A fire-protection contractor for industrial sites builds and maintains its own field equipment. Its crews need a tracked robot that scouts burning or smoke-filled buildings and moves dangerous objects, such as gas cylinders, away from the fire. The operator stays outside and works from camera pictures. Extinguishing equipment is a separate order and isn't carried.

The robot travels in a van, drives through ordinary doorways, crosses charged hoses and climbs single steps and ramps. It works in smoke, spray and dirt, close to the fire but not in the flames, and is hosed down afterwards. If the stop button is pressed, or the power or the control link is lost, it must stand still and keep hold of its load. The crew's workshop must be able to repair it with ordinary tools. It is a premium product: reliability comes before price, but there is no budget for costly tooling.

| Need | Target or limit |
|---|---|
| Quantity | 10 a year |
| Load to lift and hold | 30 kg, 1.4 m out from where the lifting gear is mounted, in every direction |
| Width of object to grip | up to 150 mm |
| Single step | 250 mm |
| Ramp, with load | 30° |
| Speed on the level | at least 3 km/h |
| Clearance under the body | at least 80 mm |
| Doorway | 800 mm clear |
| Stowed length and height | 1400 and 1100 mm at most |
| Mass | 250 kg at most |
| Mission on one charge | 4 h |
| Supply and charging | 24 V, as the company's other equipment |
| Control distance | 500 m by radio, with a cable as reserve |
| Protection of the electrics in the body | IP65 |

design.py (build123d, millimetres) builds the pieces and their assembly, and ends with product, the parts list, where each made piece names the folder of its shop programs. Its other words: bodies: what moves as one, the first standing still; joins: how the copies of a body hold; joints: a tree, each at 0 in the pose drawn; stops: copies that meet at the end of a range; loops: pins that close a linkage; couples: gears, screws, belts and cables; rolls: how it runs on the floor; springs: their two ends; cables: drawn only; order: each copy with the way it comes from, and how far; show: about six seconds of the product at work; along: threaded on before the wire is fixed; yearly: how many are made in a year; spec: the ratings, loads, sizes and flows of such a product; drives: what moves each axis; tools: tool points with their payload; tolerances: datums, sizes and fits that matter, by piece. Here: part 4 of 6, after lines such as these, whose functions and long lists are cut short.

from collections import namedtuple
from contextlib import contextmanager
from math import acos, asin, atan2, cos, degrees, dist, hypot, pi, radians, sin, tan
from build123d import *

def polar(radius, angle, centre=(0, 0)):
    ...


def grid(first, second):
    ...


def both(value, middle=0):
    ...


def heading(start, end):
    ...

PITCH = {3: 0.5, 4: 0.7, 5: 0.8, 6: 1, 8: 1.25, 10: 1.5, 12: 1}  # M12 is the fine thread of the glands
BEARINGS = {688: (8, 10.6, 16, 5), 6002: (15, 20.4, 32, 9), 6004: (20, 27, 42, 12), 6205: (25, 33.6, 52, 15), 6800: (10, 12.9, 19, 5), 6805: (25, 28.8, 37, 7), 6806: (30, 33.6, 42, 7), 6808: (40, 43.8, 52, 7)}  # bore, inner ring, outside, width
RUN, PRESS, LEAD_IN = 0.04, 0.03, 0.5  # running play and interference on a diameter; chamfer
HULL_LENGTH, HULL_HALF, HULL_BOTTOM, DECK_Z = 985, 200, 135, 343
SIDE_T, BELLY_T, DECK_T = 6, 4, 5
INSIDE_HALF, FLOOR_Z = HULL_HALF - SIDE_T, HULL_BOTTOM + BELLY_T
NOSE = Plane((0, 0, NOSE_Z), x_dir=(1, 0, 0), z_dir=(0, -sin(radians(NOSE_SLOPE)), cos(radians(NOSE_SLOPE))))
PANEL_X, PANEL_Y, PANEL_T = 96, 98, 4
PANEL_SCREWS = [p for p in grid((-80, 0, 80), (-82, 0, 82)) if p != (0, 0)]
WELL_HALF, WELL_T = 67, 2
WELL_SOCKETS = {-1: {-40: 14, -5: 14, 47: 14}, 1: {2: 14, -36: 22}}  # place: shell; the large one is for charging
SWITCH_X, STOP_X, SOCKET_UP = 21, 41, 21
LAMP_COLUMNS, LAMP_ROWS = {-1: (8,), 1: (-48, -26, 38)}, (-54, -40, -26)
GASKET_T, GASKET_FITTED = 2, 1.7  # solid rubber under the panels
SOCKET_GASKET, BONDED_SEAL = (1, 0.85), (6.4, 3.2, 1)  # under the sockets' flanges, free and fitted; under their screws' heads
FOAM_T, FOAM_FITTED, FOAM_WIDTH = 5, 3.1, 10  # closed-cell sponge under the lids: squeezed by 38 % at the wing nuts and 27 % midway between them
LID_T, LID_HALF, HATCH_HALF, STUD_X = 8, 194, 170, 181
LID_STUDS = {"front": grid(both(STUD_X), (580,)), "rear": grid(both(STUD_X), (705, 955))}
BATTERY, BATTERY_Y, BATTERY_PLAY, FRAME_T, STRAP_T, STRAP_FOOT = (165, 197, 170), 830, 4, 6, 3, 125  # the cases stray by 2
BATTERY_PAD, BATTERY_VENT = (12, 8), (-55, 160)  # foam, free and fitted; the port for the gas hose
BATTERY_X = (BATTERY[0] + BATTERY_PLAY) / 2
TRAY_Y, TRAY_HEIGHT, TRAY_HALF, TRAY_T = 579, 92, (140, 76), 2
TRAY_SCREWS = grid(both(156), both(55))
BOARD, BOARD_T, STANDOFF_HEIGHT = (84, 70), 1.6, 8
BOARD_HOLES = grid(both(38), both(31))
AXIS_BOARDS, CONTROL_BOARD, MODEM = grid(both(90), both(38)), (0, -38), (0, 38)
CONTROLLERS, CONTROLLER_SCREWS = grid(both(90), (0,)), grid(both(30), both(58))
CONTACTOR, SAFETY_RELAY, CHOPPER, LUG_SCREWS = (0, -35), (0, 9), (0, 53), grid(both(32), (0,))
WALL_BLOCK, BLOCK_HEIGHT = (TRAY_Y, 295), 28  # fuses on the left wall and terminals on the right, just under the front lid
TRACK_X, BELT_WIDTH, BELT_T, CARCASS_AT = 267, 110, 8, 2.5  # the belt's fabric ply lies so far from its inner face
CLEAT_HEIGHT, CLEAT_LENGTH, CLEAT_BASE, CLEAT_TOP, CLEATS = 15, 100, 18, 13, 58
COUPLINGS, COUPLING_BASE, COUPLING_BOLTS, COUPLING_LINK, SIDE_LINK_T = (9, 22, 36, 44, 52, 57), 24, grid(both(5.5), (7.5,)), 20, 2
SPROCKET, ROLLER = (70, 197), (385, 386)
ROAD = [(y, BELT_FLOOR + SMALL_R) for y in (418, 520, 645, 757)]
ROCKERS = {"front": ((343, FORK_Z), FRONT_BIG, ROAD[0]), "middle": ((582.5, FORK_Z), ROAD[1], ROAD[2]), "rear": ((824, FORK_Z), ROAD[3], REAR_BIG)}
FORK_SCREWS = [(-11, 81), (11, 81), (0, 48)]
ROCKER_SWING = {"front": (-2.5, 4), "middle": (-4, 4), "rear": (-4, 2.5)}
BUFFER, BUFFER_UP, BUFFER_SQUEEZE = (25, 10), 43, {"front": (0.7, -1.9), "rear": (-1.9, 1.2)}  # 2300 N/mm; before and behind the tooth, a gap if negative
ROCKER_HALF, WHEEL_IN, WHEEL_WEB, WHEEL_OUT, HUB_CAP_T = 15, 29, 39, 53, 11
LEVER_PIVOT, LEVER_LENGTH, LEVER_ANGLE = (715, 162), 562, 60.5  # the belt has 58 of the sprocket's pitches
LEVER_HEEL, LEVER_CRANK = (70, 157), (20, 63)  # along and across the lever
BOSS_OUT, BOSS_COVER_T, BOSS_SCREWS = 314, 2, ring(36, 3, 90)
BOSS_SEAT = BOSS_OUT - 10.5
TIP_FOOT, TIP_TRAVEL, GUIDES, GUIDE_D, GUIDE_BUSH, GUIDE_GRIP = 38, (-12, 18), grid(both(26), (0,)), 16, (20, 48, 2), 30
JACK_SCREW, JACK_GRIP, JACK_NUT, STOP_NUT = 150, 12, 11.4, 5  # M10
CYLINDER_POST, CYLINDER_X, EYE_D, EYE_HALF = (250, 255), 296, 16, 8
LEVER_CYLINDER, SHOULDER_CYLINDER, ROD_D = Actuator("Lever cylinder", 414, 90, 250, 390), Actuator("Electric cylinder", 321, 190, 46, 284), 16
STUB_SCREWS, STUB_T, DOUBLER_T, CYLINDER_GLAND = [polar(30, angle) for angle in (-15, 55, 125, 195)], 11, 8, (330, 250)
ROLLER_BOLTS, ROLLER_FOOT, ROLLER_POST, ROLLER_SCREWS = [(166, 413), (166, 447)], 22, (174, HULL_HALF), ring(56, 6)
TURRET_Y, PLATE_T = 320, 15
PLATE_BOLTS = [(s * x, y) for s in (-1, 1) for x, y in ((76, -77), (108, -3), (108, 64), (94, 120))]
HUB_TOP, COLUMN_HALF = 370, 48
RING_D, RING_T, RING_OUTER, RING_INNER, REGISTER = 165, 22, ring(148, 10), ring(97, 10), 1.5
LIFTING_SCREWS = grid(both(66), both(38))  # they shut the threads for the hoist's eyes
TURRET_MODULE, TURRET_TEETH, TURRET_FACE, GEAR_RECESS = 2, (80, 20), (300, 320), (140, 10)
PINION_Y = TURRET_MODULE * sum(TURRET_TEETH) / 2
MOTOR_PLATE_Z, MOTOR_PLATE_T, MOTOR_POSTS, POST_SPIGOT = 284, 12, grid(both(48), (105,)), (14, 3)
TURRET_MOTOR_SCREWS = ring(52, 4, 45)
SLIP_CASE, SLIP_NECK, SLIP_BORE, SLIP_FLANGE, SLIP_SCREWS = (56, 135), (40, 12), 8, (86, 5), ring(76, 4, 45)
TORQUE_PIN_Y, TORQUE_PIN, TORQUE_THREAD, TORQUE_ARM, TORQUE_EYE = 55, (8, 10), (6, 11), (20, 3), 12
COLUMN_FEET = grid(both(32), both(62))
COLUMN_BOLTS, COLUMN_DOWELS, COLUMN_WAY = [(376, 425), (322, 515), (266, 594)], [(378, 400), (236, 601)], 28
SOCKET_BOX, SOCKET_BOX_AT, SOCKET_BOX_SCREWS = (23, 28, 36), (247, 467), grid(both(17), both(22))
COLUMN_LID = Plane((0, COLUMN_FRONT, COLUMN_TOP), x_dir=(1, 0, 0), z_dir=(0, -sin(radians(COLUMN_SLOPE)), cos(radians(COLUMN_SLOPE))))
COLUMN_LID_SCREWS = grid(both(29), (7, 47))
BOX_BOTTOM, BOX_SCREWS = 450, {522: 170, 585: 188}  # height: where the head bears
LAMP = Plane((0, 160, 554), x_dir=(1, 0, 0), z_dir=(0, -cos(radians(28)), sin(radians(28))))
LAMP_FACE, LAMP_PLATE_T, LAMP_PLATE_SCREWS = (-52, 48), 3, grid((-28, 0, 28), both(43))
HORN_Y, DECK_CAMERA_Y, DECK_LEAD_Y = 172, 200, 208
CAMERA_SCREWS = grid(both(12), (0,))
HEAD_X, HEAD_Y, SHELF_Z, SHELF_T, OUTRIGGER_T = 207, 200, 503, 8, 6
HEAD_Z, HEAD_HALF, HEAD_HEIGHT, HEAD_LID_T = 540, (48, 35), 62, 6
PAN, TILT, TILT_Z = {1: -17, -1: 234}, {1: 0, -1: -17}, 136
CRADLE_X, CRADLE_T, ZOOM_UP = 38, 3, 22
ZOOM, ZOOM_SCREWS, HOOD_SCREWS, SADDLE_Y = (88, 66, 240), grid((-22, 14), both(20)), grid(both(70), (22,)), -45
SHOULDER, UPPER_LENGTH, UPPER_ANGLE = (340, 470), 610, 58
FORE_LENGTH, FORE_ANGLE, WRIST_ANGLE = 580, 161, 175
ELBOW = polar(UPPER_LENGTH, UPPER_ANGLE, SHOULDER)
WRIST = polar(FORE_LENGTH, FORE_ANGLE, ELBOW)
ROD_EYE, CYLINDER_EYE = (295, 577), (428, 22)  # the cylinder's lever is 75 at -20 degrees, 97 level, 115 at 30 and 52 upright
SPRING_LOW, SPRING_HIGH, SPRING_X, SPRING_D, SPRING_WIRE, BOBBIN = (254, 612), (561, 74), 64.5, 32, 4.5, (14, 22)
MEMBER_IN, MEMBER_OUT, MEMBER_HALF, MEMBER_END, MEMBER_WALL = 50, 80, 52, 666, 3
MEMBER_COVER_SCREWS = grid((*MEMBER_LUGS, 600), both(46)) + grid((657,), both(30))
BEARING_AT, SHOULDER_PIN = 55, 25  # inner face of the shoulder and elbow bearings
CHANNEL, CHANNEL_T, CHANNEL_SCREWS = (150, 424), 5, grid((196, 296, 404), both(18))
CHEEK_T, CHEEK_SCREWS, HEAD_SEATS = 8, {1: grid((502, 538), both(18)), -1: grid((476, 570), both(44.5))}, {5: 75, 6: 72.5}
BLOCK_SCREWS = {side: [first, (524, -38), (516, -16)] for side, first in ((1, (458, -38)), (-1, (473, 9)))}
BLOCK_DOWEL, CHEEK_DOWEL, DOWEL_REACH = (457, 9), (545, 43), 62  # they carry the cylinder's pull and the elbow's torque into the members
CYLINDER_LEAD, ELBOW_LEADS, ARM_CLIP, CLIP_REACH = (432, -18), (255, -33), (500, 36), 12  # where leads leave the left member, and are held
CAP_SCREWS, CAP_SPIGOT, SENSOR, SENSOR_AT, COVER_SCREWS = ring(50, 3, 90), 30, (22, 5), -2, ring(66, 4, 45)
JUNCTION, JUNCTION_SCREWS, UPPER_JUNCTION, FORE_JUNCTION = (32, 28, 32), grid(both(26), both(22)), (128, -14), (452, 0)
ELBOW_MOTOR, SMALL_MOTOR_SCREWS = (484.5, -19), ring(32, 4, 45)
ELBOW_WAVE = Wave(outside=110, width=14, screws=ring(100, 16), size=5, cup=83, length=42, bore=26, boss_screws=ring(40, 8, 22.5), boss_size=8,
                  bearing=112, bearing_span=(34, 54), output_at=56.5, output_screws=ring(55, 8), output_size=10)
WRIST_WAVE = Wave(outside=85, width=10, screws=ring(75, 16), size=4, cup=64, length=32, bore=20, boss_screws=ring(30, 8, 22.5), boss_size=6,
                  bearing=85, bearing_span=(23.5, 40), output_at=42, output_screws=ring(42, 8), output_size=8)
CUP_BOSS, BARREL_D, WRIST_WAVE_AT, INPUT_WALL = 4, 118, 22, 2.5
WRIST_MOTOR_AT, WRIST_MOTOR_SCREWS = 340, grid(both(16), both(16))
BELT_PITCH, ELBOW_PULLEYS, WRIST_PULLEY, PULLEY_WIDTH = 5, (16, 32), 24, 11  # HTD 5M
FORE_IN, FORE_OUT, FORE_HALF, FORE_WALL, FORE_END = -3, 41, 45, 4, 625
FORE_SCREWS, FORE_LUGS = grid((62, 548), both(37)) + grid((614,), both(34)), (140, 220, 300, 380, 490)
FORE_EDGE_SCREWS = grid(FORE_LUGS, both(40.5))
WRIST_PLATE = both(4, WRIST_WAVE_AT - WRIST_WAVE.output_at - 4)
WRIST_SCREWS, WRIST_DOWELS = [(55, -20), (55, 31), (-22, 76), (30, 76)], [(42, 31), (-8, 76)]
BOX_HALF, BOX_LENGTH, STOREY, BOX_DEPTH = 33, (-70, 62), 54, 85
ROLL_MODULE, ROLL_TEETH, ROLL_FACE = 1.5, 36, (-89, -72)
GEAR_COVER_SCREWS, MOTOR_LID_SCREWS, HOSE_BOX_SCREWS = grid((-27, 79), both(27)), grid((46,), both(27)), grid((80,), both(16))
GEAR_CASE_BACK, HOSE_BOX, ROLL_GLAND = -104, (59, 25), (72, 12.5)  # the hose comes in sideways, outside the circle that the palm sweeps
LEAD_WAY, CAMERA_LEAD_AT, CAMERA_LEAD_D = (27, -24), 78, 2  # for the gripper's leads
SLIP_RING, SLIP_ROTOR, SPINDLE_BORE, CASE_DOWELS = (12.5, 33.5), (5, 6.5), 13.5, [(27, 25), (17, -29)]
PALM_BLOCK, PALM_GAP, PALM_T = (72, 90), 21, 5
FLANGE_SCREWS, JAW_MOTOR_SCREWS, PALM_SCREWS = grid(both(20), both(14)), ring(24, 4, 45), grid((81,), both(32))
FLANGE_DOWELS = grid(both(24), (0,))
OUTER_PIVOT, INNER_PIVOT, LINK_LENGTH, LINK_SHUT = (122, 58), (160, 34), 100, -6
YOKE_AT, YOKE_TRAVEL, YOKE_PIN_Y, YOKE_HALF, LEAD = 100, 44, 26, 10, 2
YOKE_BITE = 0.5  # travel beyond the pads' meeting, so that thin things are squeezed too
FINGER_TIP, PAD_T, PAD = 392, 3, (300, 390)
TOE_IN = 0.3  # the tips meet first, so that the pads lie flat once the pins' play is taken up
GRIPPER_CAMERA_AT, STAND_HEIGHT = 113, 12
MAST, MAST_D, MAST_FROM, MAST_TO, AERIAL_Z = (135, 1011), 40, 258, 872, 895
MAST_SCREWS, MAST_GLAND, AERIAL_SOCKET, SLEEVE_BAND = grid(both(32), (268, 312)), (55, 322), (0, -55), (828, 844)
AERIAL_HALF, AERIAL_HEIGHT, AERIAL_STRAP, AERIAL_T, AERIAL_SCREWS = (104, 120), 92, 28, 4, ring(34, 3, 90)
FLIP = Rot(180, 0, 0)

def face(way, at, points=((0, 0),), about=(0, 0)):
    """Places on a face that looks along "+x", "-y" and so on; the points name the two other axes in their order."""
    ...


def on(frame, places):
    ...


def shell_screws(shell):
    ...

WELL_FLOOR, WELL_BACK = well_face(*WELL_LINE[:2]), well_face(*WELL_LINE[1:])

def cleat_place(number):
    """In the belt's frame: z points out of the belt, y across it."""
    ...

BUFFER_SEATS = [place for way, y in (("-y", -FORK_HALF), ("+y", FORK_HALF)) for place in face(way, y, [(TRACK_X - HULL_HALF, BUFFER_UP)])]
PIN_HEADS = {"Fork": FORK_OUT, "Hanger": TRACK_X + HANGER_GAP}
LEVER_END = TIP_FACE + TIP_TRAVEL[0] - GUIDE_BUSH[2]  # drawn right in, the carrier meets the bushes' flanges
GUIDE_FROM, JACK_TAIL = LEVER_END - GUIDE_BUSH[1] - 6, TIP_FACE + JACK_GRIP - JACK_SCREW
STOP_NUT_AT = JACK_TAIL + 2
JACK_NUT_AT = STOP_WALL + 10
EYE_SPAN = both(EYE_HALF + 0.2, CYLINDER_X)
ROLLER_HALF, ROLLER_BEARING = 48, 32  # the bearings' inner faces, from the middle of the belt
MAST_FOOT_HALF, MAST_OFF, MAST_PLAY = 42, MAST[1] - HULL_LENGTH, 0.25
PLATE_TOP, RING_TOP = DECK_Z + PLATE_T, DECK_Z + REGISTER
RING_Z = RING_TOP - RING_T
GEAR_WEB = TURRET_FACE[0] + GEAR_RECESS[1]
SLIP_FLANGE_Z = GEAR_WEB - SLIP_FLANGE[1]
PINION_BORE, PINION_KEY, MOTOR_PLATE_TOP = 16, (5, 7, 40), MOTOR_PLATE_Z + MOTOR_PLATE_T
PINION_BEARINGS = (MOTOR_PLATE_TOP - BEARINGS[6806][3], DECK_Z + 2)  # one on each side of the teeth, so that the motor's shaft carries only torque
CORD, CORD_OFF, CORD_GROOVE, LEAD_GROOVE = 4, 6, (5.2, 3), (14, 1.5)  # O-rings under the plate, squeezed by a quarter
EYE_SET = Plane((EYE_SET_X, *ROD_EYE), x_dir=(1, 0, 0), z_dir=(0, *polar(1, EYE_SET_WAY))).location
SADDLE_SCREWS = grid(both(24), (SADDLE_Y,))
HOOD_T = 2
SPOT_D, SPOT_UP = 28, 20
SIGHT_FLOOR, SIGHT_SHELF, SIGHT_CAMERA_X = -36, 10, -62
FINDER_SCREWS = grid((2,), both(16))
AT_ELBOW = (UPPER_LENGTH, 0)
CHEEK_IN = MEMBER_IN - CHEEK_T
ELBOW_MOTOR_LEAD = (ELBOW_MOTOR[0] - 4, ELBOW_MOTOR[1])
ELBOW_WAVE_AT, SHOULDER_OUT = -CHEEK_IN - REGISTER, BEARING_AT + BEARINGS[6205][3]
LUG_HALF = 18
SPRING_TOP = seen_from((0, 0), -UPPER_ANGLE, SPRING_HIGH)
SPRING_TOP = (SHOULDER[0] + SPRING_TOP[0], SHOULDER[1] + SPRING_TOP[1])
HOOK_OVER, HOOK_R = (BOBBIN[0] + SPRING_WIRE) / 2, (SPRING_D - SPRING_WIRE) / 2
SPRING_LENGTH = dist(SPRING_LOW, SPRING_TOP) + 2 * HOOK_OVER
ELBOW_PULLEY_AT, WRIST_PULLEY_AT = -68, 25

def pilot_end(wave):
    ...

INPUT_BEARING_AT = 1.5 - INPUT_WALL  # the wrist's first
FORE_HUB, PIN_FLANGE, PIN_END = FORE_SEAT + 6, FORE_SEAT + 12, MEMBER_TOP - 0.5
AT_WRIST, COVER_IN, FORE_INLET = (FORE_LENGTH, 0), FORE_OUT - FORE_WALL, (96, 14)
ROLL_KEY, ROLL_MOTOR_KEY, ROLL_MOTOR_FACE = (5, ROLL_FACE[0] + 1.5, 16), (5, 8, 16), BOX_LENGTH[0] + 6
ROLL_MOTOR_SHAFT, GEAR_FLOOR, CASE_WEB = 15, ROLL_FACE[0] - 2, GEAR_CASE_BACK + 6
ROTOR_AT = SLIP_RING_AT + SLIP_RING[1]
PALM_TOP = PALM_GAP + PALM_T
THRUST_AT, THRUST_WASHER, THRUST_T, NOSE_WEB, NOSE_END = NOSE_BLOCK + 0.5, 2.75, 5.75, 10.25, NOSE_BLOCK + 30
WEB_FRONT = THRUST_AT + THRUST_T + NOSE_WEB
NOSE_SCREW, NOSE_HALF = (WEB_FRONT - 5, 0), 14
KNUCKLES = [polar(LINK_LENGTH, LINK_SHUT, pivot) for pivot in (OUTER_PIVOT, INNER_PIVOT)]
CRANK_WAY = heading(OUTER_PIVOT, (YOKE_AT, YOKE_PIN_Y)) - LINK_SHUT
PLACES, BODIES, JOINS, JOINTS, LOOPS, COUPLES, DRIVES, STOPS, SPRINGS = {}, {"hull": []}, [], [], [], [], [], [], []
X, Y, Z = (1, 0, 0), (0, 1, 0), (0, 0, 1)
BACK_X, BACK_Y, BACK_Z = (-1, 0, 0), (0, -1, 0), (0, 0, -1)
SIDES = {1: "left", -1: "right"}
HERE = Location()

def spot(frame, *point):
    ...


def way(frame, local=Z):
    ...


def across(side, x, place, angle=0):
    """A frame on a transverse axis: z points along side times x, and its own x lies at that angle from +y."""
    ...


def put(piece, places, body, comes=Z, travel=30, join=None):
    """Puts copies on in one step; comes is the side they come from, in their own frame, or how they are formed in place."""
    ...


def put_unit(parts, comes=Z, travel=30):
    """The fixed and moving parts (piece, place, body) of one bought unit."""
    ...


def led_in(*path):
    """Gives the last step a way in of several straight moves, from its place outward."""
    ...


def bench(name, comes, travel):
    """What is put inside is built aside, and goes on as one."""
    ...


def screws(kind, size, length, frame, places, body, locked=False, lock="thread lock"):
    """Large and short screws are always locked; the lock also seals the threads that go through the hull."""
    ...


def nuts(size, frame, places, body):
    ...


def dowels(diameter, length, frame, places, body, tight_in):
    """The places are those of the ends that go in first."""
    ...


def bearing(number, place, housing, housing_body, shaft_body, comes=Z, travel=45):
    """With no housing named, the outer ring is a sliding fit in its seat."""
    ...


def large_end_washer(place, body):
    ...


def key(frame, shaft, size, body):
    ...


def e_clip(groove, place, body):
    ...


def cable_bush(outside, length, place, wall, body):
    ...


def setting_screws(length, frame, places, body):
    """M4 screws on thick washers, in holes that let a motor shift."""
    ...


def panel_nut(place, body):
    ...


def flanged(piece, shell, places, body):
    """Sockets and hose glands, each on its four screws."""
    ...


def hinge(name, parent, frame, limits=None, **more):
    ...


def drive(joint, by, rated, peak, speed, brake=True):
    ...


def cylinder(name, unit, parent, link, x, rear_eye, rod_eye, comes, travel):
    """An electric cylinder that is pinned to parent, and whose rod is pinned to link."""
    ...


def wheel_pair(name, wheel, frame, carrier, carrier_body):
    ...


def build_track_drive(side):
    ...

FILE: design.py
def build_bogie(side, which):
    name, (pivot, *axles) = f"{SIDES[side]} {which} rocker", ROCKERS[which]
    middle, fork = across(1, side * TRACK_X, pivot), Pos(side * HULL_HALF, *pivot) * Rot(0, 0, 90 - 90 * side)
    kind = "Hanger" if which == "middle" else "Fork"
    with bench(name, (side, 0, 0), 30):
        arm = put(f"{which.capitalize()} rocker", middle, name)
        for end in (middle, middle * FLIP):
            put(f"{kind} bush", end, name, join=("press", arm))
        pairs = [wheel_pair(f"{SIDES[side]} {which} wheels {k + 1}", "Small wheel" if axle in ROAD else "Large wheel", across(1, side * TRACK_X, axle), arm, name) for k, axle in enumerate(axles)]
        with bench(f"{name} bracket", Z, 110):
            stops = [put(f"{kind} bracket", fork, "hull")] * 2
            if which in BUFFER_SQUEEZE:
                stops = [put("Rocker buffer", place, "hull", Z, 15) for place in on(fork, BUFFER_SEATS)[::side]]
        pin = across(side, PIN_HEADS[kind], pivot, 90) * FLIP
        put(f"{kind} pin", pin, "hull", BACK_Z, 135)
        e_clip(12, pin * Pos(0, 0, PIN_HEADS[kind] - HULL_HALF + 0.2) * Rot(0, 0, 180), "hull")
    screws("Cap screw", 8, 25, fork, face("-x", -SIDE_T, FORK_SCREWS), "hull")
    led_in((-side * HATCH_HALF, 0, 0), (0, 0, DECK_Z))  # through the hatches
    hinge(name, "hull", middle, list(ROCKER_SWING[which]), holds_by="load")
    STOPS.extend({"joint": name, "at": angle, "between": [arm, stop]} for angle, stop in zip(ROCKER_SWING[which], stops))
    return pairs


def build_lever_tip(body, frame, lever):
    """A self-locking nut, captive in the lever, pushes the tip out by its jack screw."""
    name, hub, guides = f"{body} tip", frame * Pos(LEVER_LENGTH, 0), on(frame, face("+x", 0, GUIDES))
    bushes = put("Guide bush", guides, body, Z, GUIDE_BUSH[1] + 5, ("press", lever))
    (jack,), (tail,) = [on(frame, face("+x", at)) for at in (JACK_NUT_AT, STOP_NUT_AT)]
    nut = put("Lock nut M10", jack, f"{body} jack nut", Y)
    stop = put("Stop nut with thread lock", tail, name, Y)
    with bench(name, way(frame, X), JACK_SCREW):
        carrier = put("Tip carrier", hub, name)
        put("Guide rod", guides, name, BACK_Z, GUIDE_GRIP + 5, ("press", carrier))
        rod = put("Jack screw with thread lock", on(frame, face("-x", JACK_TAIL)), name, Z, JACK_GRIP + 2)
        pair = wheel_pair(f"{name} wheels", "Large wheel", hub, carrier, name)
    JOINTS.append({"name": name, "type": "slide", "on": body, "moves": name, "at": spot(frame, LEVER_END - 10, 0), "axis": way(frame, X), "range": list(TIP_TRAVEL)})
    STOPS.extend({"joint": name, "at": at, "between": parts} for at, parts in zip(TIP_TRAVEL, ([carrier, bushes[0]], [stop, lever])))
    hinge(f"{body} jack nut", body, jack * Pos(0, 0, JACK_NUT / 2))
    COUPLES.append({"follows": f"{body} jack nut", "drive": name, "ratio": -360 / PITCH[10], "between": [nut, rod]})
    return pair


def build_lever(side):
    name = f"{SIDES[side]} lever"
    axle, post = [across(side, 0, centre, 90 - 90 * side) for centre in (LEVER_PIVOT, CYLINDER_POST)]
    middle = across(1, side * TRACK_X, LEVER_PIVOT, LEVER_ANGLE)
    for piece, frame in (("Lever axle", axle), ("Cylinder post", post)):
        put(piece, frame, "hull")
        screws("Cap screw", 8, 25, frame, face("+z", HULL_HALF + STUB_T, STUB_SCREWS), "hull")
    crank = spot(middle, *LEVER_CRANK)[1:]
    with bench(name, (side, 0, 0), 80):
        lever = put("Lever", middle, name)
        for end in (middle, middle * FLIP):
            put("Lever bush", end, name, join=("press", lever))
        put("Crank pin", across(side, 0, crank), name, Z, 35, ("press", lever))
        behind = across(side, TRACK_X - ROCKER_HALF, crank) * FLIP
        put("End washer", behind, name)
        screws("Button screw", 8, 16, behind, face("+z", 4), name)
        pairs = [build_lever_tip(name, middle, lever), wheel_pair(f"{name} heel wheels", "Small wheel", middle * Pos(*LEVER_HEEL), lever, name)]
    put("Lever boss", axle, "hull")
    screws("Cap screw", 10, 35, axle, face("+z", BOSS_SEAT), "hull")
    put("Boss cover", axle * Pos(0, 0, BOSS_OUT), "hull")
    screws("Countersunk screw", 3, 8, axle, face("+z", BOSS_OUT + BOSS_COVER_T, BOSS_SCREWS), "hull")
    hinge(name, "hull", middle, [-15 - LEVER_ANGLE, 70 - LEVER_ANGLE])
    drive(name, cylinder(name, LEVER_CYLINDER, "hull", name, side * CYLINDER_X, CYLINDER_POST, crank, (side, 0, 0), 60), 300, 390, 10)  # held to 6 kN; above 50 degrees, where it bears only itself, the crank gives less
    e_clip(12, across(side, EYE_SPAN[1], CYLINDER_POST, 180), "hull")
    e_clip(12, across(side, EYE_SPAN[1], crank, 20), name)
    return pairs


def build_belt(side):
    frame, half = across(1, side * TRACK_X, (0, 0)), CLEAT_LENGTH / 2
    # The endless belt, with its cleats on, is slipped over the wheels before the roller goes on; it runs round and follows the lever.
    belt = put("Track belt", frame, "hull", "wound")
    for k in range(CLEATS):
        place = frame * cleat_place(k)
        with bench(f"{SIDES[side]} cleat {k + 1}", way(place), 20):
            if k in COUPLINGS:
                outward = place * Rot(0, 0, 0 if side * way(place, Y)[0] > 0 else 180)
                cleat = put("Coupling cleat", outward, "hull")
                put("Coupling link", outward * Plane.XZ.offset(-COUPLING_LINK / 2).location, "hull", Y, 15)
                put("Side link", [outward * Plane.XZ.offset(y).location for y in (half, -half - SIDE_LINK_T)], "hull", Y, 15)
                screws("Cap screw", 5, 110, outward, face("+y", half + SIDE_LINK_T, COUPLING_BOLTS), "hull", True)
                nuts(5, outward, face("-y", -half - SIDE_LINK_T, COUPLING_BOLTS), "hull")
            else:
                core = put("Cleat core", place * Plane.YZ.location, "hull")
                cleat = put("Cleat", place, "hull", Z, 35, ("overmould", core))
        JOINS.append([cleat, belt, "glue"])
    return belt


def build_roller(side):
    name, frame = f"{SIDES[side]} roller", across(side, TRACK_X, ROLLER, 0)
    with bench(name, Z, 60):
        roller = put("Hold-down roller", frame, name)
        rings = [bearing(6004, frame * Pos(0, 0, -ROLLER_BEARING - 12), roller, name, "hull", BACK_Z, 20)]
        axle = put("Roller axle", frame, "hull", Z, 140)
        rings.append(bearing(6004, frame * Pos(0, 0, ROLLER_BEARING), roller, name, "hull", Z, 20))
        JOINS.extend([inner, axle, "press"] for inner in rings)
        put("Roller spacer", frame, "hull", BACK_Z, 45)
        put(f"{SIDES[side].capitalize()} roller bracket", HERE, "hull", (-side, 0, 0))
        for end in on(frame, face("+z", ROLLER_BEARING + 12) + face("-z", ROLLER_POST[0] - TRACK_X)):
            put("End washer", end, "hull")
            screws("Button screw", 8, 16, end, face("+z", 4), "hull")
        put("Roller cover", frame, name)
        screws("Countersunk screw", 4, 16, frame, face("+z", ROLLER_HALF + 9, ROLLER_SCREWS), name)
    bolts = [(side * x, y) for x, y in ROLLER_BOLTS]
    put("Washer M10", face("+z", DECK_Z + ROLLER_FOOT, bolts), "hull", Z, 5)
    screws("Hex bolt", 10, 40, HERE, face("+z", DECK_Z + ROLLER_FOOT + 2, bolts), "hull")
    hinge(name, "hull", across(1, side * TRACK_X, ROLLER))
    return name, roller


def build_running_gear(side):
    drum = build_track_drive(side)
    pairs = [pair for which in ROCKERS for pair in build_bogie(side, which)]
    tip, _ = build_lever(side)
    belt = build_belt(side)
    build_roller(side)
    for name, rim in (*pairs, tip):
        COUPLES.append({"follows": name, "drive": f"{SIDES[side]} track", "between": [rim, drum], "belt": belt})
    return list(pairs[2])


def build_electrics():
    floor, tray = Pos(0, TRAY_Y, FLOOR_Z), Pos(0, TRAY_Y, FLOOR_Z + TRAY_HEIGHT)
    units = [("Track controller", place, CONTROLLER_SCREWS) for place in CONTROLLERS] + [(piece, place, LUG_SCREWS) for piece, place in (("Contactor", CONTACTOR), ("Safety relay", SAFETY_RELAY), ("Brake chopper", CHOPPER))]
    for piece, place, holes in units:
        put(piece, floor * Pos(*place), "hull", Z, 220)
        screws("Button screw", 4, 8, floor, face("+z", 4, holes, place), "hull", True)
    with bench("board tray", Z, 220):
        sheet = put("Board tray", floor, "hull")
        for piece, place in [("Axis board", place) for place in AXIS_BOARDS] + [("Control board", CONTROL_BOARD)]:
            put("Standoff", on(tray, face("+z", 0, BOARD_HOLES, place)), "hull", BACK_Z, 12, ("press", sheet))
            put(piece, tray * Pos(*place, STANDOFF_HEIGHT), "hull")
            screws("Button screw", 3, 8, tray, face("+z", STANDOFF_HEIGHT + BOARD_T, BOARD_HOLES, place), "hull")
        put("Tilt sensor", tray * Pos(*CONTROL_BOARD, STANDOFF_HEIGHT + BOARD_T), "hull", join=("glue", "Control board-1"))  # and soldered
        put("Radio modem", tray * Pos(*MODEM, TRAY_T), "hull")
        screws("Button screw", 4, 10, tray, face("+z", TRAY_T + 4, LUG_SCREWS, MODEM), "hull")
        nuts(4, tray, face("-z", 0, LUG_SCREWS, MODEM), "hull")
    screws("Button screw", 4, 6, floor, face("+z", TRAY_T, TRAY_SCREWS), "hull")
    for piece, side in (("Fuse block", 1), ("Terminal block", -1)):
        wall = across(-side, -INSIDE_HALF, WALL_BLOCK)
        through_hatch = (-side * 60, 0, 0), (0, 0, 100)
        put(piece, wall, "hull")
        led_in(*through_hatch)
        screws("Button screw", 4, 10, wall, face("+z", 4, LUG_SCREWS), "hull", True)
        led_in(*through_hatch)
    put("Battery liner", Pos(0, BATTERY_Y, FLOOR_Z), "hull", Z, 220, ("glue", "Battery frame-1"))
    for x in both(BATTERY_X):
        place = Pos(x, BATTERY_Y, FLOOR_Z)
        put("Battery", place, "hull", Z, 220)
        with bench(f"battery strap {SIDES[1 if x > 0 else -1]}", Z, 220):
            strap = put("Battery strap", place * Pos(0, 0, FRAME_T), "hull")
            put("Battery pad", place * Pos(0, 0, BATTERY[2] + BATTERY_PAD[1] - BATTERY_PAD[0]), "hull", BACK_Z, 180, ("glue", strap))
        screws("Button screw", 5, 8, place, face("+z", FRAME_T + STRAP_T, grid((0,), both(STRAP_FOOT))), "hull")


def build_panel(side):
    frame = NOSE.location * Pos(side * PANEL_X, PANEL_Y, GASKET_FITTED)
    floor, back = frame * WELL_FLOOR, frame * WELL_BACK
    put("Panel gasket", frame * Pos(0, 0, -GASKET_FITTED), "hull")
    with bench(f"{SIDES[side]} panel", way(frame), 60):
        rim = put("Panel frame", frame, "hull")
        well = put("Stop well" if side > 0 else "Switch well", frame, "hull", join=("weld", rim))
        for x in (WELL_HALF, -WELL_HALF - WELL_T):
            put("Well cheek", frame * across(1, x, (0, 0)), "hull", Y, join=("weld", rim, well))
        put("Large indicator plate" if side > 0 else "Small indicator plate", floor, "hull", join=("glue", well))
        put("Indicator block", [floor * Pos(x, 0) for x in LAMP_COLUMNS[side]], "hull", BACK_Z, 10, ("glue", well))
        for x, shell in WELL_SOCKETS[side].items():
            piece, place, flange = "Socket" if shell == 14 else "Large socket", back * Pos(x, SOCKET_UP), SOCKET_GASKET[1] + 2
            put(f"{piece} gasket", place, "hull", Z, 5)
            put(piece, place * Pos(0, 0, SOCKET_GASKET[1]), "hull", Z, 14)
            put("Bonded seal M3", on(place, face("+z", flange, shell_screws(shell))), "hull", Z, 12)
            screws("Button screw", 3, 10, place, face("+z", flange + BONDED_SEAL[2], shell_screws(shell)), "hull", True)
            nuts(3, back, face("-z", -WELL_T, shell_screws(shell), (x, SOCKET_UP)), "hull")
        if side > 0:
            put("Stop button", back * Pos(STOP_X, SOCKET_UP), "hull")
            panel_nut(back * Pos(STOP_X, SOCKET_UP, -WELL_T), "hull")
        else:
            put("Main switch", back * Pos(SWITCH_X, SOCKET_UP), "hull", BACK_Z)
            put("Switch nut", back * Pos(SWITCH_X, SOCKET_UP), "hull")
    screws("Button screw", 5, 12, frame, face("+z", PANEL_T, PANEL_SCREWS), "hull", True)


def build_lids():
    for lid, studs in LID_STUDS.items():
        put(f"{lid.capitalize()} lid gasket", Pos(0, 0, DECK_Z - (FOAM_T - FOAM_FITTED) / 2), "hull")
        put(f"{lid.capitalize()} lid", Pos(0, 0, DECK_Z + FOAM_FITTED), "hull")
        put("Wing nut", [place * Rot(0, 0, 90) for place in face("+z", DECK_Z + FOAM_FITTED + LID_T, studs)], "hull")


def build_mast():
    mast, aerial = Pos(*MAST), Pos(*MAST, AERIAL_Z)
    put("Mast foot", mast, "hull", Y)
    screws("Cap screw", 6, 20, mast, face("+y", 10 - MAST_OFF, MAST_SCREWS), "hull")
    put("Mast tube", mast * Pos(0, 0, MAST_FROM), "hull", Z, 80)
    screws("Set screw", 6, 8, mast, face("+y", MAST_D / 2 + 8, grid((0,), (272, 310))), "hull")
    with bench("aerial", Z, 50):
        put("Mast sleeve", mast, "hull")
        base = put("Aerial base", aerial, "hull")
        put("Thick washer M4", on(aerial, face("+z", AERIAL_T, AERIAL_SCREWS)), "hull", Z, 3)
        screws("Button screw", 4, 12, aerial, face("+z", AERIAL_T + 1.6, AERIAL_SCREWS), "hull", True, "nylon patch")  # a liquid lock would crack the ABS
        put("Antenna", aerial * Pos(*AERIAL_SOCKET, AERIAL_T), "hull", Z, 40)
        put("Panel nut", aerial * Pos(*AERIAL_SOCKET, -6), "hull", BACK_Z, 40)
        strap = put("Aerial strap", aerial, "hull", Z, 100, ("glue", base))
        for turn in (0, 180):
            put("Aerial wing", aerial * Rot(0, 0, turn), "hull", X, join=("glue", strap, base))
    screws("Set screw", 6, 8, mast, face("-x", -MAST_D / 2 - 8, [(0, sum(SLEEVE_BAND) / 2)]), "hull")


TURRET = Pos(0, TURRET_Y)


def build_turret():
    put("Turret O-ring", TURRET * Pos(0, 0, DECK_Z + CORD_GROOVE[1] / 2), "hull")
    put("Lead O-ring", Pos(0, DECK_LEAD_Y, DECK_Z + LEAD_GROOVE[1] / 2), "hull")
    with bench("turret", Z, 220):
        plate = put("Turret plate", TURRET, "hull")
        cable_bush(7, 22, Pos(0, DECK_LEAD_Y, PLATE_TOP), plate, "hull")
        camera = Pos(0, DECK_CAMERA_Y, PLATE_TOP) * Rot(0, 0, 180)
        put("Small camera", camera, "hull")
        screws("Countersunk screw", 4, 25, camera, face("-z", -PLATE_T, CAMERA_SCREWS), "hull")
        put("Turret seal", TURRET * Pos(0, 0, PLATE_TOP - 13), "hull", Z, 20, ("press", plate))
        with bench("column", Z, 30):
            dowels(8, 30, HERE, face("+x", -15, COLUMN_DOWELS), "turret", put("Right column half", HERE, "turret"))
            put("Left column half", HERE, "turret", X)
            screws("Cap screw", 6, 45, HERE, face("+x", COLUMN_HALF - 18, COLUMN_BOLTS), "turret")
            put("Turret hub", TURRET, "turret", BACK_Z)
            screws("Countersunk screw", 8, 25, TURRET, face("-z", PLATE_TOP + 2, COLUMN_FEET), "turret")
        axis = TURRET * Pos(0, PINION_Y) * Rot(0, 0, 90)
        bearing(6806, axis * Pos(0, 0, PINION_BEARINGS[1]), plate, "hull", "turret pinion", BACK_Z, 12)
        put_unit([("Slewing outer ring", TURRET * Pos(0, 0, RING_Z), "hull"), ("Slewing inner ring", TURRET * Pos(0, 0, RING_Z), "turret")], BACK_Z)
        screws("Cap screw", 5, 25, TURRET, face("-z", RING_Z + 5.5, RING_OUTER), "hull", True)
        gear = put("Turret gear", TURRET, "turret", BACK_Z)
        screws("Cap screw", 5, 45, TURRET, face("-z", GEAR_WEB, RING_INNER), "turret", True)
        put("Motor post", [TURRET * Pos(*place) for place in MOTOR_POSTS], "hull", BACK_Z)
        with bench("turret drive", BACK_Z, 65):
            put("Turret motor plate", TURRET * Pos(0, 0, MOTOR_PLATE_Z), "hull")
            flange, in_mesh = axis * Pos(0, 0, MOTOR_PLATE_Z), Rot(0, 0, 180 / TURRET_TEETH[1])
            with bench("turret motor", BACK_Z, 55):
                motor = put_unit([("Turret motor", flange, "hull"), ("Turret motor shaft", flange * in_mesh, "turret pinion")])
                key(flange * in_mesh, PINION_BORE, PINION_KEY, "turret pinion")
            screws("Button screw", 5, 20, flange, face("+z", MOTOR_PLATE_T, TURRET_MOTOR_SCREWS), "hull", True)
            with bench("turret pinion", Z, 50):  # its bearing is pressed on with the pinion's other end on the anvil
                pinion = put("Turret pinion", axis * in_mesh, "turret pinion")
                JOINS.append([bearing(6806, axis * Pos(0, 0, PINION_BEARINGS[0]), None, "hull", "turret pinion", BACK_Z, 10), pinion, "press"])
        screws("Cap screw", 8, 70, TURRET, face("-z", MOTOR_PLATE_Z + POST_SPIGOT[1], MOTOR_POSTS), "hull")
        torque_pin = on(TURRET, face("-z", MOTOR_PLATE_Z, [(0, TORQUE_PIN_Y)]))
        with bench("turret slip ring", BACK_Z, 175):
            case, _ = put_unit([("Turret slip ring", TURRET, "hull"), ("Turret slip ring rotor", TURRET, "turret")])
            put("Torque arm grommet", torque_pin, "hull", Z, 12, ("press", case))
        screws("Cap screw", 4, 10, TURRET, face("-z", SLIP_FLANGE_Z, SLIP_SCREWS), "turret", True)
        put("Shoulder screw with thread lock", torque_pin, "hull", Z, 25)
    put("Washer M8", on(TURRET, face("+z", PLATE_TOP, PLATE_BOLTS)), "hull", Z, 5)
    screws("Hex bolt", 8, 30, TURRET, face("+z", PLATE_TOP + 1.6, PLATE_BOLTS), "hull")
    hinge("turret", "hull", TURRET * Pos(0, 0, RING_Z + RING_T / 2), [-185, 185])
    hinge("turret pinion", "hull", axis * Pos(0, 0, PINION_BEARINGS[0] + 3.5))
    COUPLES.append({"follows": "turret pinion", "drive": "turret", "ratio": -TURRET_TEETH[0] / TURRET_TEETH[1], "between": [pinion, gear]})
    drive("turret", motor, 150, 220, 15)


UPPER, FORE, HAND = across(1, 0, SHOULDER, UPPER_ANGLE), across(1, 0, ELBOW, FORE_ANGLE), across(1, 0, WRIST, WRIST_ANGLE)
GRIPPER = HAND * Pos(0, 0, WRIST_PLATE[0] - BOX_HALF) * Rot(90, 0, 0)
ROLL = GRIPPER * Rot(0, 90, 0)
SHOULDER_EYE = spot(UPPER, *CYLINDER_EYE)[1:]
ARM_GLAND = UPPER * Pos(*UPPER_JUNCTION, MEMBER_OUT) * face("-x", -JUNCTION[0], [(0, JUNCTION[2] / 2)])[0]


def pulley(teeth, bore, place, body, comes):
    name = put(f"Pulley {teeth}", place, body, comes)
    screws("Set screw", 3, 6, place, face("+x", bore / 2 + 5, [(0, PULLEY_WIDTH / 2)]), body, True)
    return name


def output_bearing(joint, wave, fixed, turning, parent):
    """The crossed roller bearing, and the flexspline, screwed to its inner ring from inside the cup."""
    name, size = joint.capitalize(), wave.boss_size
    put_unit([(f"{name} bearing outer ring", fixed, parent), (f"{name} bearing inner ring", turning, joint)])
    cup = put(f"{name} flexspline", turning, joint, BACK_Z)
    screws("Cap screw", size, 2 * size, turning, face("-z", wave.length - CUP_BOSS, wave.boss_screws), joint)
    return cup


def link_pin(frame, place, body):
    pin = frame * Pos(*place, PALM_TOP) * FLIP
    put("Link pin", pin, body, BACK_Z, 60)
    e_clip(6, pin * Pos(0, 0, 2 * PALM_TOP + 0.2), body)

def build_gripper():
    with bench("jaw drive", way(ROLL), 110):
        block = put("Palm block", GRIPPER, "gripper roll")
        dowels(4, 10, GRIPPER, face("-x", PALM_BLOCK[0] + 5, FLANGE_DOWELS), "gripper roll", block)
        motor = put_unit([("Jaw motor", ROLL * Pos(0, 0, PALM_BLOCK[0]), "gripper roll"), ("Lead screw", ROLL * Pos(0, 0, PALM_BLOCK[0]), "lead screw")], BACK_Z, 100)
        screws("Cap screw", 3, 12, GRIPPER, face("+x", PALM_BLOCK[1] - 12, JAW_MOTOR_SCREWS), "gripper roll")
    screws("Cap screw", 5, 20, GRIPPER, face("+x", PALM_BLOCK[1] - 6, FLANGE_SCREWS), "gripper roll")
    nut = put("Jaw nut", GRIPPER * Pos(YOKE_AT, 0), "jaws", X, 80)
    put_unit([("Thrust shaft washer", ROLL * Pos(0, 0, THRUST_AT), "lead screw"), ("Thrust cage and washer", ROLL * Pos(0, 0, THRUST_AT + THRUST_WASHER + 0.03), "gripper roll")], Z, 20)
    nose = put("Palm nose", GRIPPER, "gripper roll", X)
    put("Lower palm plate", GRIPPER * FLIP * Pos(0, 0, PALM_GAP), "gripper roll")
    screws("Countersunk screw", 5, 12, GRIPPER, face("-z", -PALM_TOP, [*PALM_SCREWS, NOSE_SCREW]), "gripper roll")
    put_unit([("Thrust cage and washer", ROLL * Pos(0, 0, WEB_FRONT), "gripper roll"), ("Thrust shaft washer", ROLL * Pos(0, 0, WEB_FRONT + THRUST_T - THRUST_WASHER), "lead screw")], Z, 20)
    put("Lock nut M8", ROLL * Pos(0, 0, WEB_FRONT + THRUST_T), "lead screw", Z, 15)
    halves = {"left": GRIPPER, "right": GRIPPER * FLIP}
    for (name, half), y in zip(halves.items(), (YOKE_PIN_Y, -YOKE_PIN_Y)):
        put("Outer link", half * Pos(*OUTER_PIVOT) * Rot(0, 0, LINK_SHUT), f"{name} outer link", Y, 60)
        put("Crank dowel", GRIPPER * Pos(YOKE_AT, y, -20), "jaws", Z, 45, ("press", nut))
        put("Inner link", half * Pos(*INNER_PIVOT) * Rot(0, 0, LINK_SHUT), f"{name} inner link", X, 40)
    camera = GRIPPER * Pos(GRIPPER_CAMERA_AT, 0, PALM_TOP) * Rot(0, 0, -90)
    with bench("upper palm", way(GRIPPER), 30):
        plate = put("Upper palm plate", GRIPPER * Pos(0, 0, PALM_GAP), "gripper roll")
        put("Cable bush 5.5x5", GRIPPER * Pos(CAMERA_LEAD_AT, 0, PALM_GAP), "gripper roll", Z, PALM_T + 2, ("press", plate))  # it keeps water out of the spindle
        put("Camera stand", camera, "gripper roll")
        put("Small camera", camera * Pos(0, 0, STAND_HEIGHT), "gripper roll")
        screws("Countersunk screw", 4, 25, camera, face("-z", -PALM_T, CAMERA_SCREWS), "gripper roll")
    screws("Countersunk screw", 5, 12, GRIPPER, face("+z", PALM_TOP, [*PALM_SCREWS, NOSE_SCREW]), "gripper roll")
    for (name, half), hand in zip(halves.items(), (1, -1)):
        with bench(f"{name} finger", way(GRIPPER, X), 70):
            finger = put("Finger", half, f"{name} finger")
            put("Finger pad", half * Pos(FINGER_TIP, PAD_T) * Rot(0, 0, -TOE_IN) * Pos(-FINGER_TIP, 0) * Rot(90, 0, 0), f"{name} finger", join=("glue", finger))
        for (x, y), body in zip((OUTER_PIVOT, INNER_PIVOT, *KNUCKLES), ("gripper roll", "gripper roll", f"{name} finger", f"{name} finger")):
            link_pin(GRIPPER, (x, hand * y), body)
        hinge(f"{name} outer link", "gripper roll", half * Pos(*OUTER_PIVOT))
        hinge(f"{name} inner link", "gripper roll", half * Pos(*INNER_PIVOT))
        hinge(f"{name} finger", f"{name} outer link", half * Pos(*KNUCKLES[0]))
        LOOPS.append({"between": [f"{name} finger", f"{name} inner link"], "at": spot(half, *KNUCKLES[1]), "axis": way(half)})
        LOOPS.append({"between": [f"{name} outer link", "jaws"], "type": "slot", "at": spot(half, YOKE_AT, YOKE_PIN_Y), "axis": way(half), "along": way(half, (*polar(1, CRANK_WAY + LINK_SHUT), 0))})
    JOINTS.append({"name": "jaws", "type": "slide", "on": "gripper roll", "moves": "jaws", "at": spot(GRIPPER, YOKE_AT, 0), "axis": way(ROLL), "range": [-YOKE_BITE, YOKE_TRAVEL]})
    STOPS.extend([{"joint": "jaws", "at": -YOKE_BITE, "between": [nut, block]}, {"joint": "jaws", "at": YOKE_TRAVEL, "between": [nut, nose]}])
    hinge("lead screw", "gripper roll", ROLL * Pos(0, 0, PALM_BLOCK[0]))
    COUPLES.append({"follows": "lead screw", "drive": "jaws", "ratio": -360 / LEAD, "between": [motor[1], nut]})
    drive("jaws", motor, 3400, 4000, 4, False)  # at the nut; 600 N or more at each pad, and the screw locks itself


def build_wrist():
    back, front = BOX_LENGTH
    box = put("Wrist box", ROLL, "wrist")
    rings = [bearing(6808, ROLL * Pos(0, 0, front - 7), box, "wrist", "gripper roll", Z, 10), bearing(6805, ROLL * Pos(0, 0, back), box, "wrist", "gripper roll", BACK_Z, 10)]
    spindle = put("Roll spindle", ROLL, "gripper roll", Z, 160)
    JOINS.extend([inner, spindle, "press"] for inner in rings)
    key(ROLL, 25, ROLL_KEY, "gripper roll")
    gear = put("Roll gear", ROLL, "gripper roll", BACK_Z)
    put("Circlip", ROLL * Pos(0, 0, ROLL_FACE[0] - 1.2), "gripper roll", BACK_Z, 10, ("snap", spindle))
    lower = ROLL * Pos(STOREY, 0)
    phased = lower * Rot(0, 0, 180 / ROLL_TEETH)
    shaft = phased * Pos(0, 0, ROLL_MOTOR_FACE) * FLIP
    motor = put_unit([("Roll motor", lower * Pos(0, 0, ROLL_MOTOR_FACE) * FLIP, "wrist"), ("Roll motor shaft", shaft, "roll pinion")], BACK_Z, 160)
    screws("Countersunk screw", 4, 12, lower, face("-z", back, SMALL_MOTOR_SCREWS), "wrist")
    key(shaft, ROLL_MOTOR_SHAFT, ROLL_MOTOR_KEY, "roll pinion")
    with bench("roll pinion", way(ROLL, BACK_Z), 30):  # its bearing is pressed on with the pinion on the anvil
        pinion = put("Roll pinion", phased, "roll pinion")
        JOINS.append([bearing(6805, lower * Pos(0, 0, GEAR_FLOOR - BEARINGS[6805][3]), None, "wrist", "roll pinion", BACK_Z, 10), pinion, "press"])
    put("Rotor bush", ROLL * Pos(0, 0, ROTOR_AT + 0.5), "gripper roll", BACK_Z, 30, ("press", spindle))
    dowels(4, 10, ROLL, face("-z", back + 5, CASE_DOWELS), "wrist", box)
    case = put("Gear case", ROLL, "wrist", BACK_Z)
    capsule, _ = put_unit([("Slip ring", ROLL, "wrist"), ("Slip ring rotor", ROLL, "gripper roll")], BACK_Z, 45)
    JOINS.append([capsule, case, "glue"])
    put("Gear cover", ROLL, "wrist", BACK_Z)
    screws("Countersunk screw", 4, 45, ROLL, face("-z", GEAR_CASE_BACK - 3, GEAR_COVER_SCREWS), "wrist")
    put("Motor lid", ROLL * Pos(0, 0, front), "wrist")
    screws("Countersunk screw", 4, 12, ROLL, face("+z", front + 4, MOTOR_LID_SCREWS), "wrist")
    screws("Button screw", 4, 35, ROLL, face("+z", front + HOSE_BOX[1], HOSE_BOX_SCREWS), "wrist")
    flanged("Hose gland", 14, on(ROLL, face("+y", BOX_HALF, [ROLL_GLAND], (0, front))), "wrist")
    hinge("gripper roll", "wrist", ROLL, [-180, 180])
    hinge("roll pinion", "wrist", lower * Pos(0, 0, ROLL_MOTOR_FACE))
    COUPLES.append({"follows": "roll pinion", "drive": "gripper roll", "ratio": -1, "between": [pinion, gear]})
    drive("gripper roll", motor, 25, 35, 30)
    build_gripper()
    dowels(6, 16, HAND, face("+z", WRIST_PLATE[0] - 8.5, WRIST_DOWELS), "wrist", box)


def build_forearm():
    wrist, motor_at = FORE * Pos(*AT_WRIST), FORE * Pos(WRIST_MOTOR_AT, 0)
    fixed, turning = [frame * Pos(0, 0, WRIST_WAVE_AT) * FLIP for frame in (wrist, HAND)]
    put("Forearm seal", on(FORE, face("-z", FORE_IN - 1, [FORE_INLET])), "elbow", Z, 8, ("press", put("Forearm", FORE, "elbow")))
    with bench("wrist output", BACK_X, 30):
        output = output_bearing("wrist", WRIST_WAVE, fixed, turning, "elbow")
    put("Wrist circular spline", fixed, "elbow", BACK_Z)
    with bench("wrist input", X, 55):
        rings = [bearing(6800, fixed * Pos(0, 0, INPUT_BEARING_AT), put("Wrist input wall", fixed, "elbow"), "elbow", "wrist input", Z, 10)]
        generator = put("Wrist wave generator", fixed, "wrist input")
        rings.append(bearing(688, fixed * Pos(0, 0, pilot_end(WRIST_WAVE)), None, "wrist", "wrist input", Z, 10))
        JOINS.extend([inner, generator, "press"] for inner in rings)
        driven = pulley(WRIST_PULLEY, 10, wrist * Pos(0, 0, WRIST_PULLEY_AT), "wrist input", Z)
    screws("Countersunk screw", 4, 35, fixed, face("-z", -INPUT_WALL, WRIST_WAVE.screws), "elbow", True)
    with bench("wrist motor", X, 45):
        motor = put_unit([("Wrist motor", motor_at, "elbow"), ("Wrist motor shaft", motor_at * Pos(0, 0, WRIST_PULLEY_AT - 1), "wrist motor")])
        driver = pulley(WRIST_PULLEY, 10, motor_at * Pos(0, 0, WRIST_PULLEY_AT), "wrist motor", Z)
    setting_screws(12, motor_at, face("-z", FORE_IN, WRIST_MOTOR_SCREWS), "elbow")
    belt = put("Wrist belt", FORE * Pos(0, 0, WRIST_PULLEY_AT), "elbow", "wound")  # an endless belt, slipped on with its pulleys
    hinge("wrist", "elbow", fixed * Pos(0, 0, WRIST_WAVE.length + 4) * FLIP, [-142, 90])
    hinge("wrist input", "elbow", wrist * Pos(0, 0, WRIST_WAVE_AT - 1.5))
    hinge("wrist motor", "elbow", motor_at * Pos(0, 0, WRIST_PULLEY_AT - 6))
    COUPLES.append({"follows": "wrist input", "drive": "wrist", "ratio": -160, "between": [generator, output], "unit": True})
    COUPLES.append({"follows": "wrist motor", "drive": "wrist input", "between": [driver, driven], "belt": belt})
    drive("wrist", motor, 120, 229, 15)


def close_forearm():
    cap, box, (half_x, half_y, height) = FORE * Pos(*AT_WRIST, FORE_OUT), FORE * Pos(*FORE_JUNCTION, FORE_OUT), JUNCTION
    put("Forearm cover", FORE, "elbow", Z, 45)
    screws("Countersunk screw", 5, 12, FORE, face("+z", FORE_OUT, FORE_SCREWS), "elbow")
    screws("Countersunk screw", 3, 10, FORE, face("+z", FORE_OUT, FORE_EDGE_SCREWS), "elbow")
    put("Joint cap", cap, "elbow")
    screws("Cap screw", 4, 10, cap, face("+z", 6, CAP_SCREWS), "elbow")
    with bench("junction box", X, 20):
        put("Junction box", box, "elbow")
        flanged("Hose gland", 14, on(box, face("+x", half_x, [(0, height / 2)])), "elbow")
        flanged("Socket", 14, on(box, face("+y", half_y, [(-6, height / 2)]) + face("-y", -half_y, [(-6, height / 2)])), "elbow")
    screws("Cap screw", 4, 10, box, face("+z", 6, JUNCTION_SCREWS), "elbow")


def build_elbow():
    elbow, motor_at = UPPER * Pos(*AT_ELBOW), UPPER * Pos(*ELBOW_MOTOR)
    fixed, turning, clip = elbow * Pos(0, 0, ELBOW_WAVE_AT), FORE * Pos(0, 0, ELBOW_WAVE_AT), UPPER * Pos(*ARM_CLIP, -CHEEK_IN)
    cheeks = {-1: put("Right elbow cheek", UPPER * Pos(0, 0, -MEMBER_IN), "shoulder")}
    inner = bearing(6800, fixed * Pos(0, 0, -BEARINGS[6800][3]), cheeks[-1], "shoulder", "elbow input", Z, 10)
    generator = put("Elbow wave generator", fixed, "elbow input", join=("press", inner))
    JOINS.append([bearing(6800, fixed * Pos(0, 0, pilot_end(ELBOW_WAVE)), None, "elbow", "elbow input", Z, 10), generator, "press"])
    put("Elbow circular spline", fixed, "shoulder")
    put("Elbow barrel", fixed, "shoulder")
    with bench("elbow output", X, 45):
        output = output_bearing("elbow", ELBOW_WAVE, fixed, turning, "shoulder")
    screws("Cap screw", 5, 55, fixed, face("+z", ELBOW_WAVE.bearing_span[1] - 5, ELBOW_WAVE.screws), "shoulder", True)
    put("Cable clip", clip, "shoulder")
    screws("Button screw", 4, 8, clip, face("+z", 1.5, [(0, -CLIP_REACH)]), "shoulder")
    flange = motor_at * Pos(0, 0, -CHEEK_IN) * FLIP
    motor = put_unit([("Elbow motor", flange, "shoulder"), ("Elbow motor shaft", flange * Rot(0, 0, 180), "elbow motor")], BACK_Z, 35)
    setting_screws(16, motor_at, face("-z", -MEMBER_IN, SMALL_MOTOR_SCREWS), "shoulder")
    housing = put("Elbow housing", UPPER, "shoulder", Z, 90)
    screws("Countersunk screw", 6, 20, UPPER, face("-z", -MEMBER_IN, BLOCK_SCREWS[-1]), "shoulder")
    driver = pulley(ELBOW_PULLEYS[0], 8, motor_at * Pos(0, 0, ELBOW_PULLEY_AT) * Rot(0, 0, 180), "elbow motor", BACK_Z)
    driven = pulley(ELBOW_PULLEYS[1], 10, elbow * Pos(0, 0, ELBOW_PULLEY_AT), "elbow input", BACK_Z)
    belt = put("Elbow belt", UPPER * Pos(0, 0, ELBOW_PULLEY_AT), "shoulder", "wound")  # an endless belt, slipped on with its pulleys
    with bench("forearm", X, 50):
        build_forearm()
    pin = put("Elbow pin", FORE, "elbow", Z, 45)
    screws("Cap screw", 10, 25, FORE, face("+z", PIN_FLANGE, ELBOW_WAVE.output_screws), "elbow")
    put("Sensor magnet", FORE * Pos(0, 0, PIN_END - 3), "elbow", join=("glue", pin))
    close_forearm()
    put("Wrist plate", HAND, "wrist", BACK_Z)
    screws("Button screw", 8, 16, HAND, face("-z", WRIST_PLATE[0], WRIST_WAVE.output_screws), "wrist")
    with bench("wrist", BACK_X, 30):
        build_wrist()
    screws("Button screw", 6, 16, HAND, face("+z", WRIST_PLATE[1], WRIST_SCREWS), "wrist")
    cheeks[1] = put("Left elbow cheek", UPPER * Pos(0, 0, CHEEK_IN), "shoulder", Z, 45)
    screws("Countersunk screw", 6, 20, UPPER, face("+z", MEMBER_IN, BLOCK_SCREWS[1]), "shoulder")
    for side, looks in ((1, "+z"), (-1, "-z")):
        for length, place, tight_in in ((30, BLOCK_DOWEL, housing), (20, CHEEK_DOWEL, cheeks[side])):
            dowels(8, length, UPPER, face(looks, side * (DOWEL_REACH - length), [place]), "shoulder", tight_in)
    hinge("elbow", "shoulder", elbow, [-75 + UPPER_ANGLE - FORE_ANGLE, 150 + UPPER_ANGLE - FORE_ANGLE])
    hinge("elbow input", "shoulder", fixed * Pos(0, 0, -2.5))
    hinge("elbow motor", "shoulder", motor_at * Pos(0, 0, 6 - CHEEK_IN))
    COUPLES.append({"follows": "elbow input", "drive": "elbow", "ratio": -160, "between": [generator, output], "unit": True})
    COUPLES.append({"follows": "elbow motor", "drive": "elbow input", "between": [driver, driven], "belt": belt})
    drive("elbow", motor, 280, 484, 10)
    return pin


def build_arm():
    members = {}
    with bench("arm", way(UPPER, X), 260):
        pin = build_elbow()
        drive("shoulder", cylinder("shoulder", SHOULDER_CYLINDER, "shoulder", "turret", 0, SHOULDER_EYE, ROD_EYE, Z, 40), 500, 600, 8)
        eye = UPPER * Pos(*CYLINDER_EYE, LUG_HALF) * FLIP
        put("Cylinder pin", eye, "shoulder", BACK_Z, 45)
        e_clip(12, eye * Pos(0, 0, 2 * LUG_HALF + 0.2) * Rot(0, 0, -90), "shoulder")
        put("Arm channel", UPPER, "shoulder", BACK_Y, 110)
        for side, looks, back in ((-1, "-z", "+z"), (1, "+z", "-z")):
            members[side] = put(f"{SIDES[side].capitalize()} arm member", UPPER, "shoulder", (0, 0, side), 35)
            screws("Cap screw", 6, 30, UPPER, face(looks, side * HEAD_SEATS[6], CHEEK_SCREWS[side]), "shoulder")
            nuts(5, UPPER, face(back, side * (MEMBER_IN - CHANNEL_T), CHANNEL_SCREWS), "shoulder")
            led_in(way(UPPER, (0, 110, 0)))  # each in a ring spanner, along the channel's flange
            screws("Cap screw", 5, 35, UPPER, face(looks, side * HEAD_SEATS[5], CHANNEL_SCREWS), "shoulder", True)
        put("Harness seal", UPPER * Pos(*ELBOW_LEADS, MEMBER_IN + MEMBER_WALL), "shoulder", Z, 10, ("press", members[1]))
        put("Lead seal", on(UPPER, face("+z", MEMBER_IN - 2, [CYLINDER_LEAD, ELBOW_MOTOR_LEAD])), "shoulder", Z, 10, ("press", members[1]))
        JOINS.append([bearing(6004, UPPER * Pos(*AT_ELBOW, BEARING_AT), members[1], "shoulder", "elbow"), pin, "press"])
        box, cap = UPPER * Pos(*UPPER_JUNCTION, MEMBER_OUT), UPPER * Pos(*AT_ELBOW, MEMBER_OUT)
        with bench("left arm cover", X, 20):
            put("Left arm cover", UPPER, "shoulder")
            put("Upper junction box", box, "shoulder")
            screws("Countersunk screw", 4, 12, box, face("-z", -MEMBER_WALL, JUNCTION_SCREWS), "shoulder")
        put("Right arm cover", UPPER, "shoulder", BACK_Z)
        for side, looks in ((-1, "-z"), (1, "+z")):
            screws("Countersunk screw", 3, 10, UPPER, face(looks, side * MEMBER_OUT, MEMBER_COVER_SCREWS), "shoulder")
        flanged("Angled hose gland", 22, [ARM_GLAND], "shoulder")
        with bench("elbow cap", X, 20):
            put("Angle sensor", cap * Pos(0, 0, SENSOR_AT), "shoulder", BACK_Z, 10, ("glue", put("Joint cap", cap, "shoulder")))
        screws("Cap screw", 4, 20, cap, face("+z", 6, CAP_SCREWS), "shoulder")
    put("Shoulder pin", UPPER, "turret", Z, 150)
    for side in SIDES:
        end = UPPER if side > 0 else UPPER * FLIP
        put("Shoulder spacer", end, "turret", Z, 35)
        bearing(6205, end * Pos(0, 0, BEARING_AT), members[side], "shoulder", "turret")
        large_end_washer(end * Pos(0, 0, SHOULDER_OUT), "turret")
        put("Shoulder cover", end * Pos(0, 0, MEMBER_OUT), "shoulder")
        screws("Button screw", 4, 16, end, face("+z", MEMBER_OUT + 3, COVER_SCREWS), "shoulder")
    put("Rod eye pin", across(1, 0, ROD_EYE), "turret", Z, 100)
    screws("Set screw", 6, 10, EYE_SET, face("+z", (EYE_D - RUN) / 2 + 10), "turret")
    led_in(way(EYE_SET, (0, 0, 16)), (100, 0, 0))
    along = (0, *polar(1, heading(SPRING_LOW, SPRING_TOP)))
    for side in SIDES:
        frame = Plane((side * SPRING_X, *SPRING_LOW), x_dir=(0, *polar(side, heading(SPRING_LOW, SPRING_TOP) + 90)), z_dir=along).location * Pos(0, 0, -HOOK_OVER)
        SPRINGS.append({"copy": put("Balance spring", frame, "turret", Y, 40), "from": ["turret", spot(frame)], "to": ["shoulder", spot(frame, 0, 0, SPRING_LENGTH)]})
        for anchor, body, length in ((across(side, COLUMN_HALF, SPRING_LOW), "turret", 35), (across(side, MEMBER_IN, SPRING_TOP), "shoulder", 30)):
            put("Spring bobbin", anchor, body)
            screws("Hex bolt", 8, length, anchor, face("+z", BOBBIN[1]), body)
    hinge("shoulder", "turret", UPPER, [-20 - UPPER_ANGLE, 90 - UPPER_ANGLE])  # the controller lets it below level only where the turret has swung it off the hull


def build_column_fittings():
    screws("Button screw", 6, 10, TURRET, face("+z", HUB_TOP, LIFTING_SCREWS), "turret")
    lid = put("Column lid", COLUMN_LID.location, "turret")
    screws("Countersunk screw", 4, 12, COLUMN_LID, face("+z", 5, COLUMN_LID_SCREWS), "turret")
    put("Column pad", COLUMN_LID.location * Pos(0, 0, 5), "turret", join=("glue", lid))
    put("Lamp box", HERE, "turret", BACK_Y)
    for (z, head), length in zip(BOX_SCREWS.items(), (45, 25)):
        screws("Cap screw", 4, length, HERE, face("-y", head, grid(both(40), (z,))), "turret")
    put("Lamp plate", LAMP.location, "turret")
    screws("Countersunk screw", 3, 8, LAMP, face("+z", 0, LAMP_PLATE_SCREWS), "turret")
    put("Beacon", LAMP.location, "turret")
    put("Horn", face("-z", BOX_BOTTOM, [(0, HORN_Y)]), "turret", Z, 12)
    for side in SIDES:
        box = across(side, COLUMN_HALF, SOCKET_BOX_AT)
        if side > 0:  # the hull's bulkhead toward the arm
            put("Column potting", box, "turret", "poured", join=("glue", "Left column half-1"))
        else:
            cable_bush(COLUMN_WAY, 16, box, "Right column half-1", "turret")
        put(f"{SIDES[side].capitalize()} socket box", box, "turret", Z, 10)
        screws("Cap screw", 4, 14, box, face("+z", 6, SOCKET_BOX_SCREWS), "turret")
        flanged("Connector", 18, on(box, face("-x", -SOCKET_BOX[0], [(0, SOCKET_BOX[2] / 2)])), "turret")
        if side > 0:
            flanged("Large hose gland", 22, on(box, face("+z", SOCKET_BOX[2])), "turret")


def head_frames(side):
    """A head's place on its outrigger, as panned, and as tilted."""
    axis = Pos(side * HEAD_X, HEAD_Y)
    panned = axis * Pos(0, 0, HEAD_Z) * Rot(0, 0, PAN[side])
    return axis, panned, panned * Pos(0, 0, TILT_Z) * Rot(TILT[side], 0, 0)


def build_zoom_camera(tilted, body):
    camera = tilted * Pos(0, 0, ZOOM_UP)
    saddle = camera * Pos(0, SADDLE_Y, ZOOM[1] + HOOD_T)
    put("Zoom camera", camera, body)
    screws("Button screw", 5, 10, camera, face("-z", -CRADLE_T, ZOOM_SCREWS), body)
    put("Camera hood", camera, body, Z, 70)
    for looks, x in (("+x", 1), ("-x", -1)):
        screws("Button screw", 3, 8, camera, face(looks, x * (ZOOM[0] / 2 + HOOD_T), HOOD_SCREWS), body)
    put("Lamp saddle", saddle, body)
    screws("Cap screw", 4, 16, saddle, face("+z", 7, SADDLE_SCREWS, (0, -SADDLE_Y)), body)
    put("Spot lamp", on(saddle, face("-y", 0, [(0, SPOT_UP)])), body, Z, 45)
    screws("Set screw", 4, 4, saddle, face("+z", SPOT_UP + SPOT_D / 2 + 4), body)


def build_sight(tilted, body):
    for piece, place, holes in (("Range finder", tilted * Pos(0, 0, SIGHT_FLOOR), FINDER_SCREWS), ("Small camera", tilted * Pos(SIGHT_CAMERA_X, 0, SIGHT_SHELF), CAMERA_SCREWS)):
        put(piece, place, body, Z, 60)
        screws("Button screw", 4, 10, place, face("-z", -CRADLE_T, holes), body)
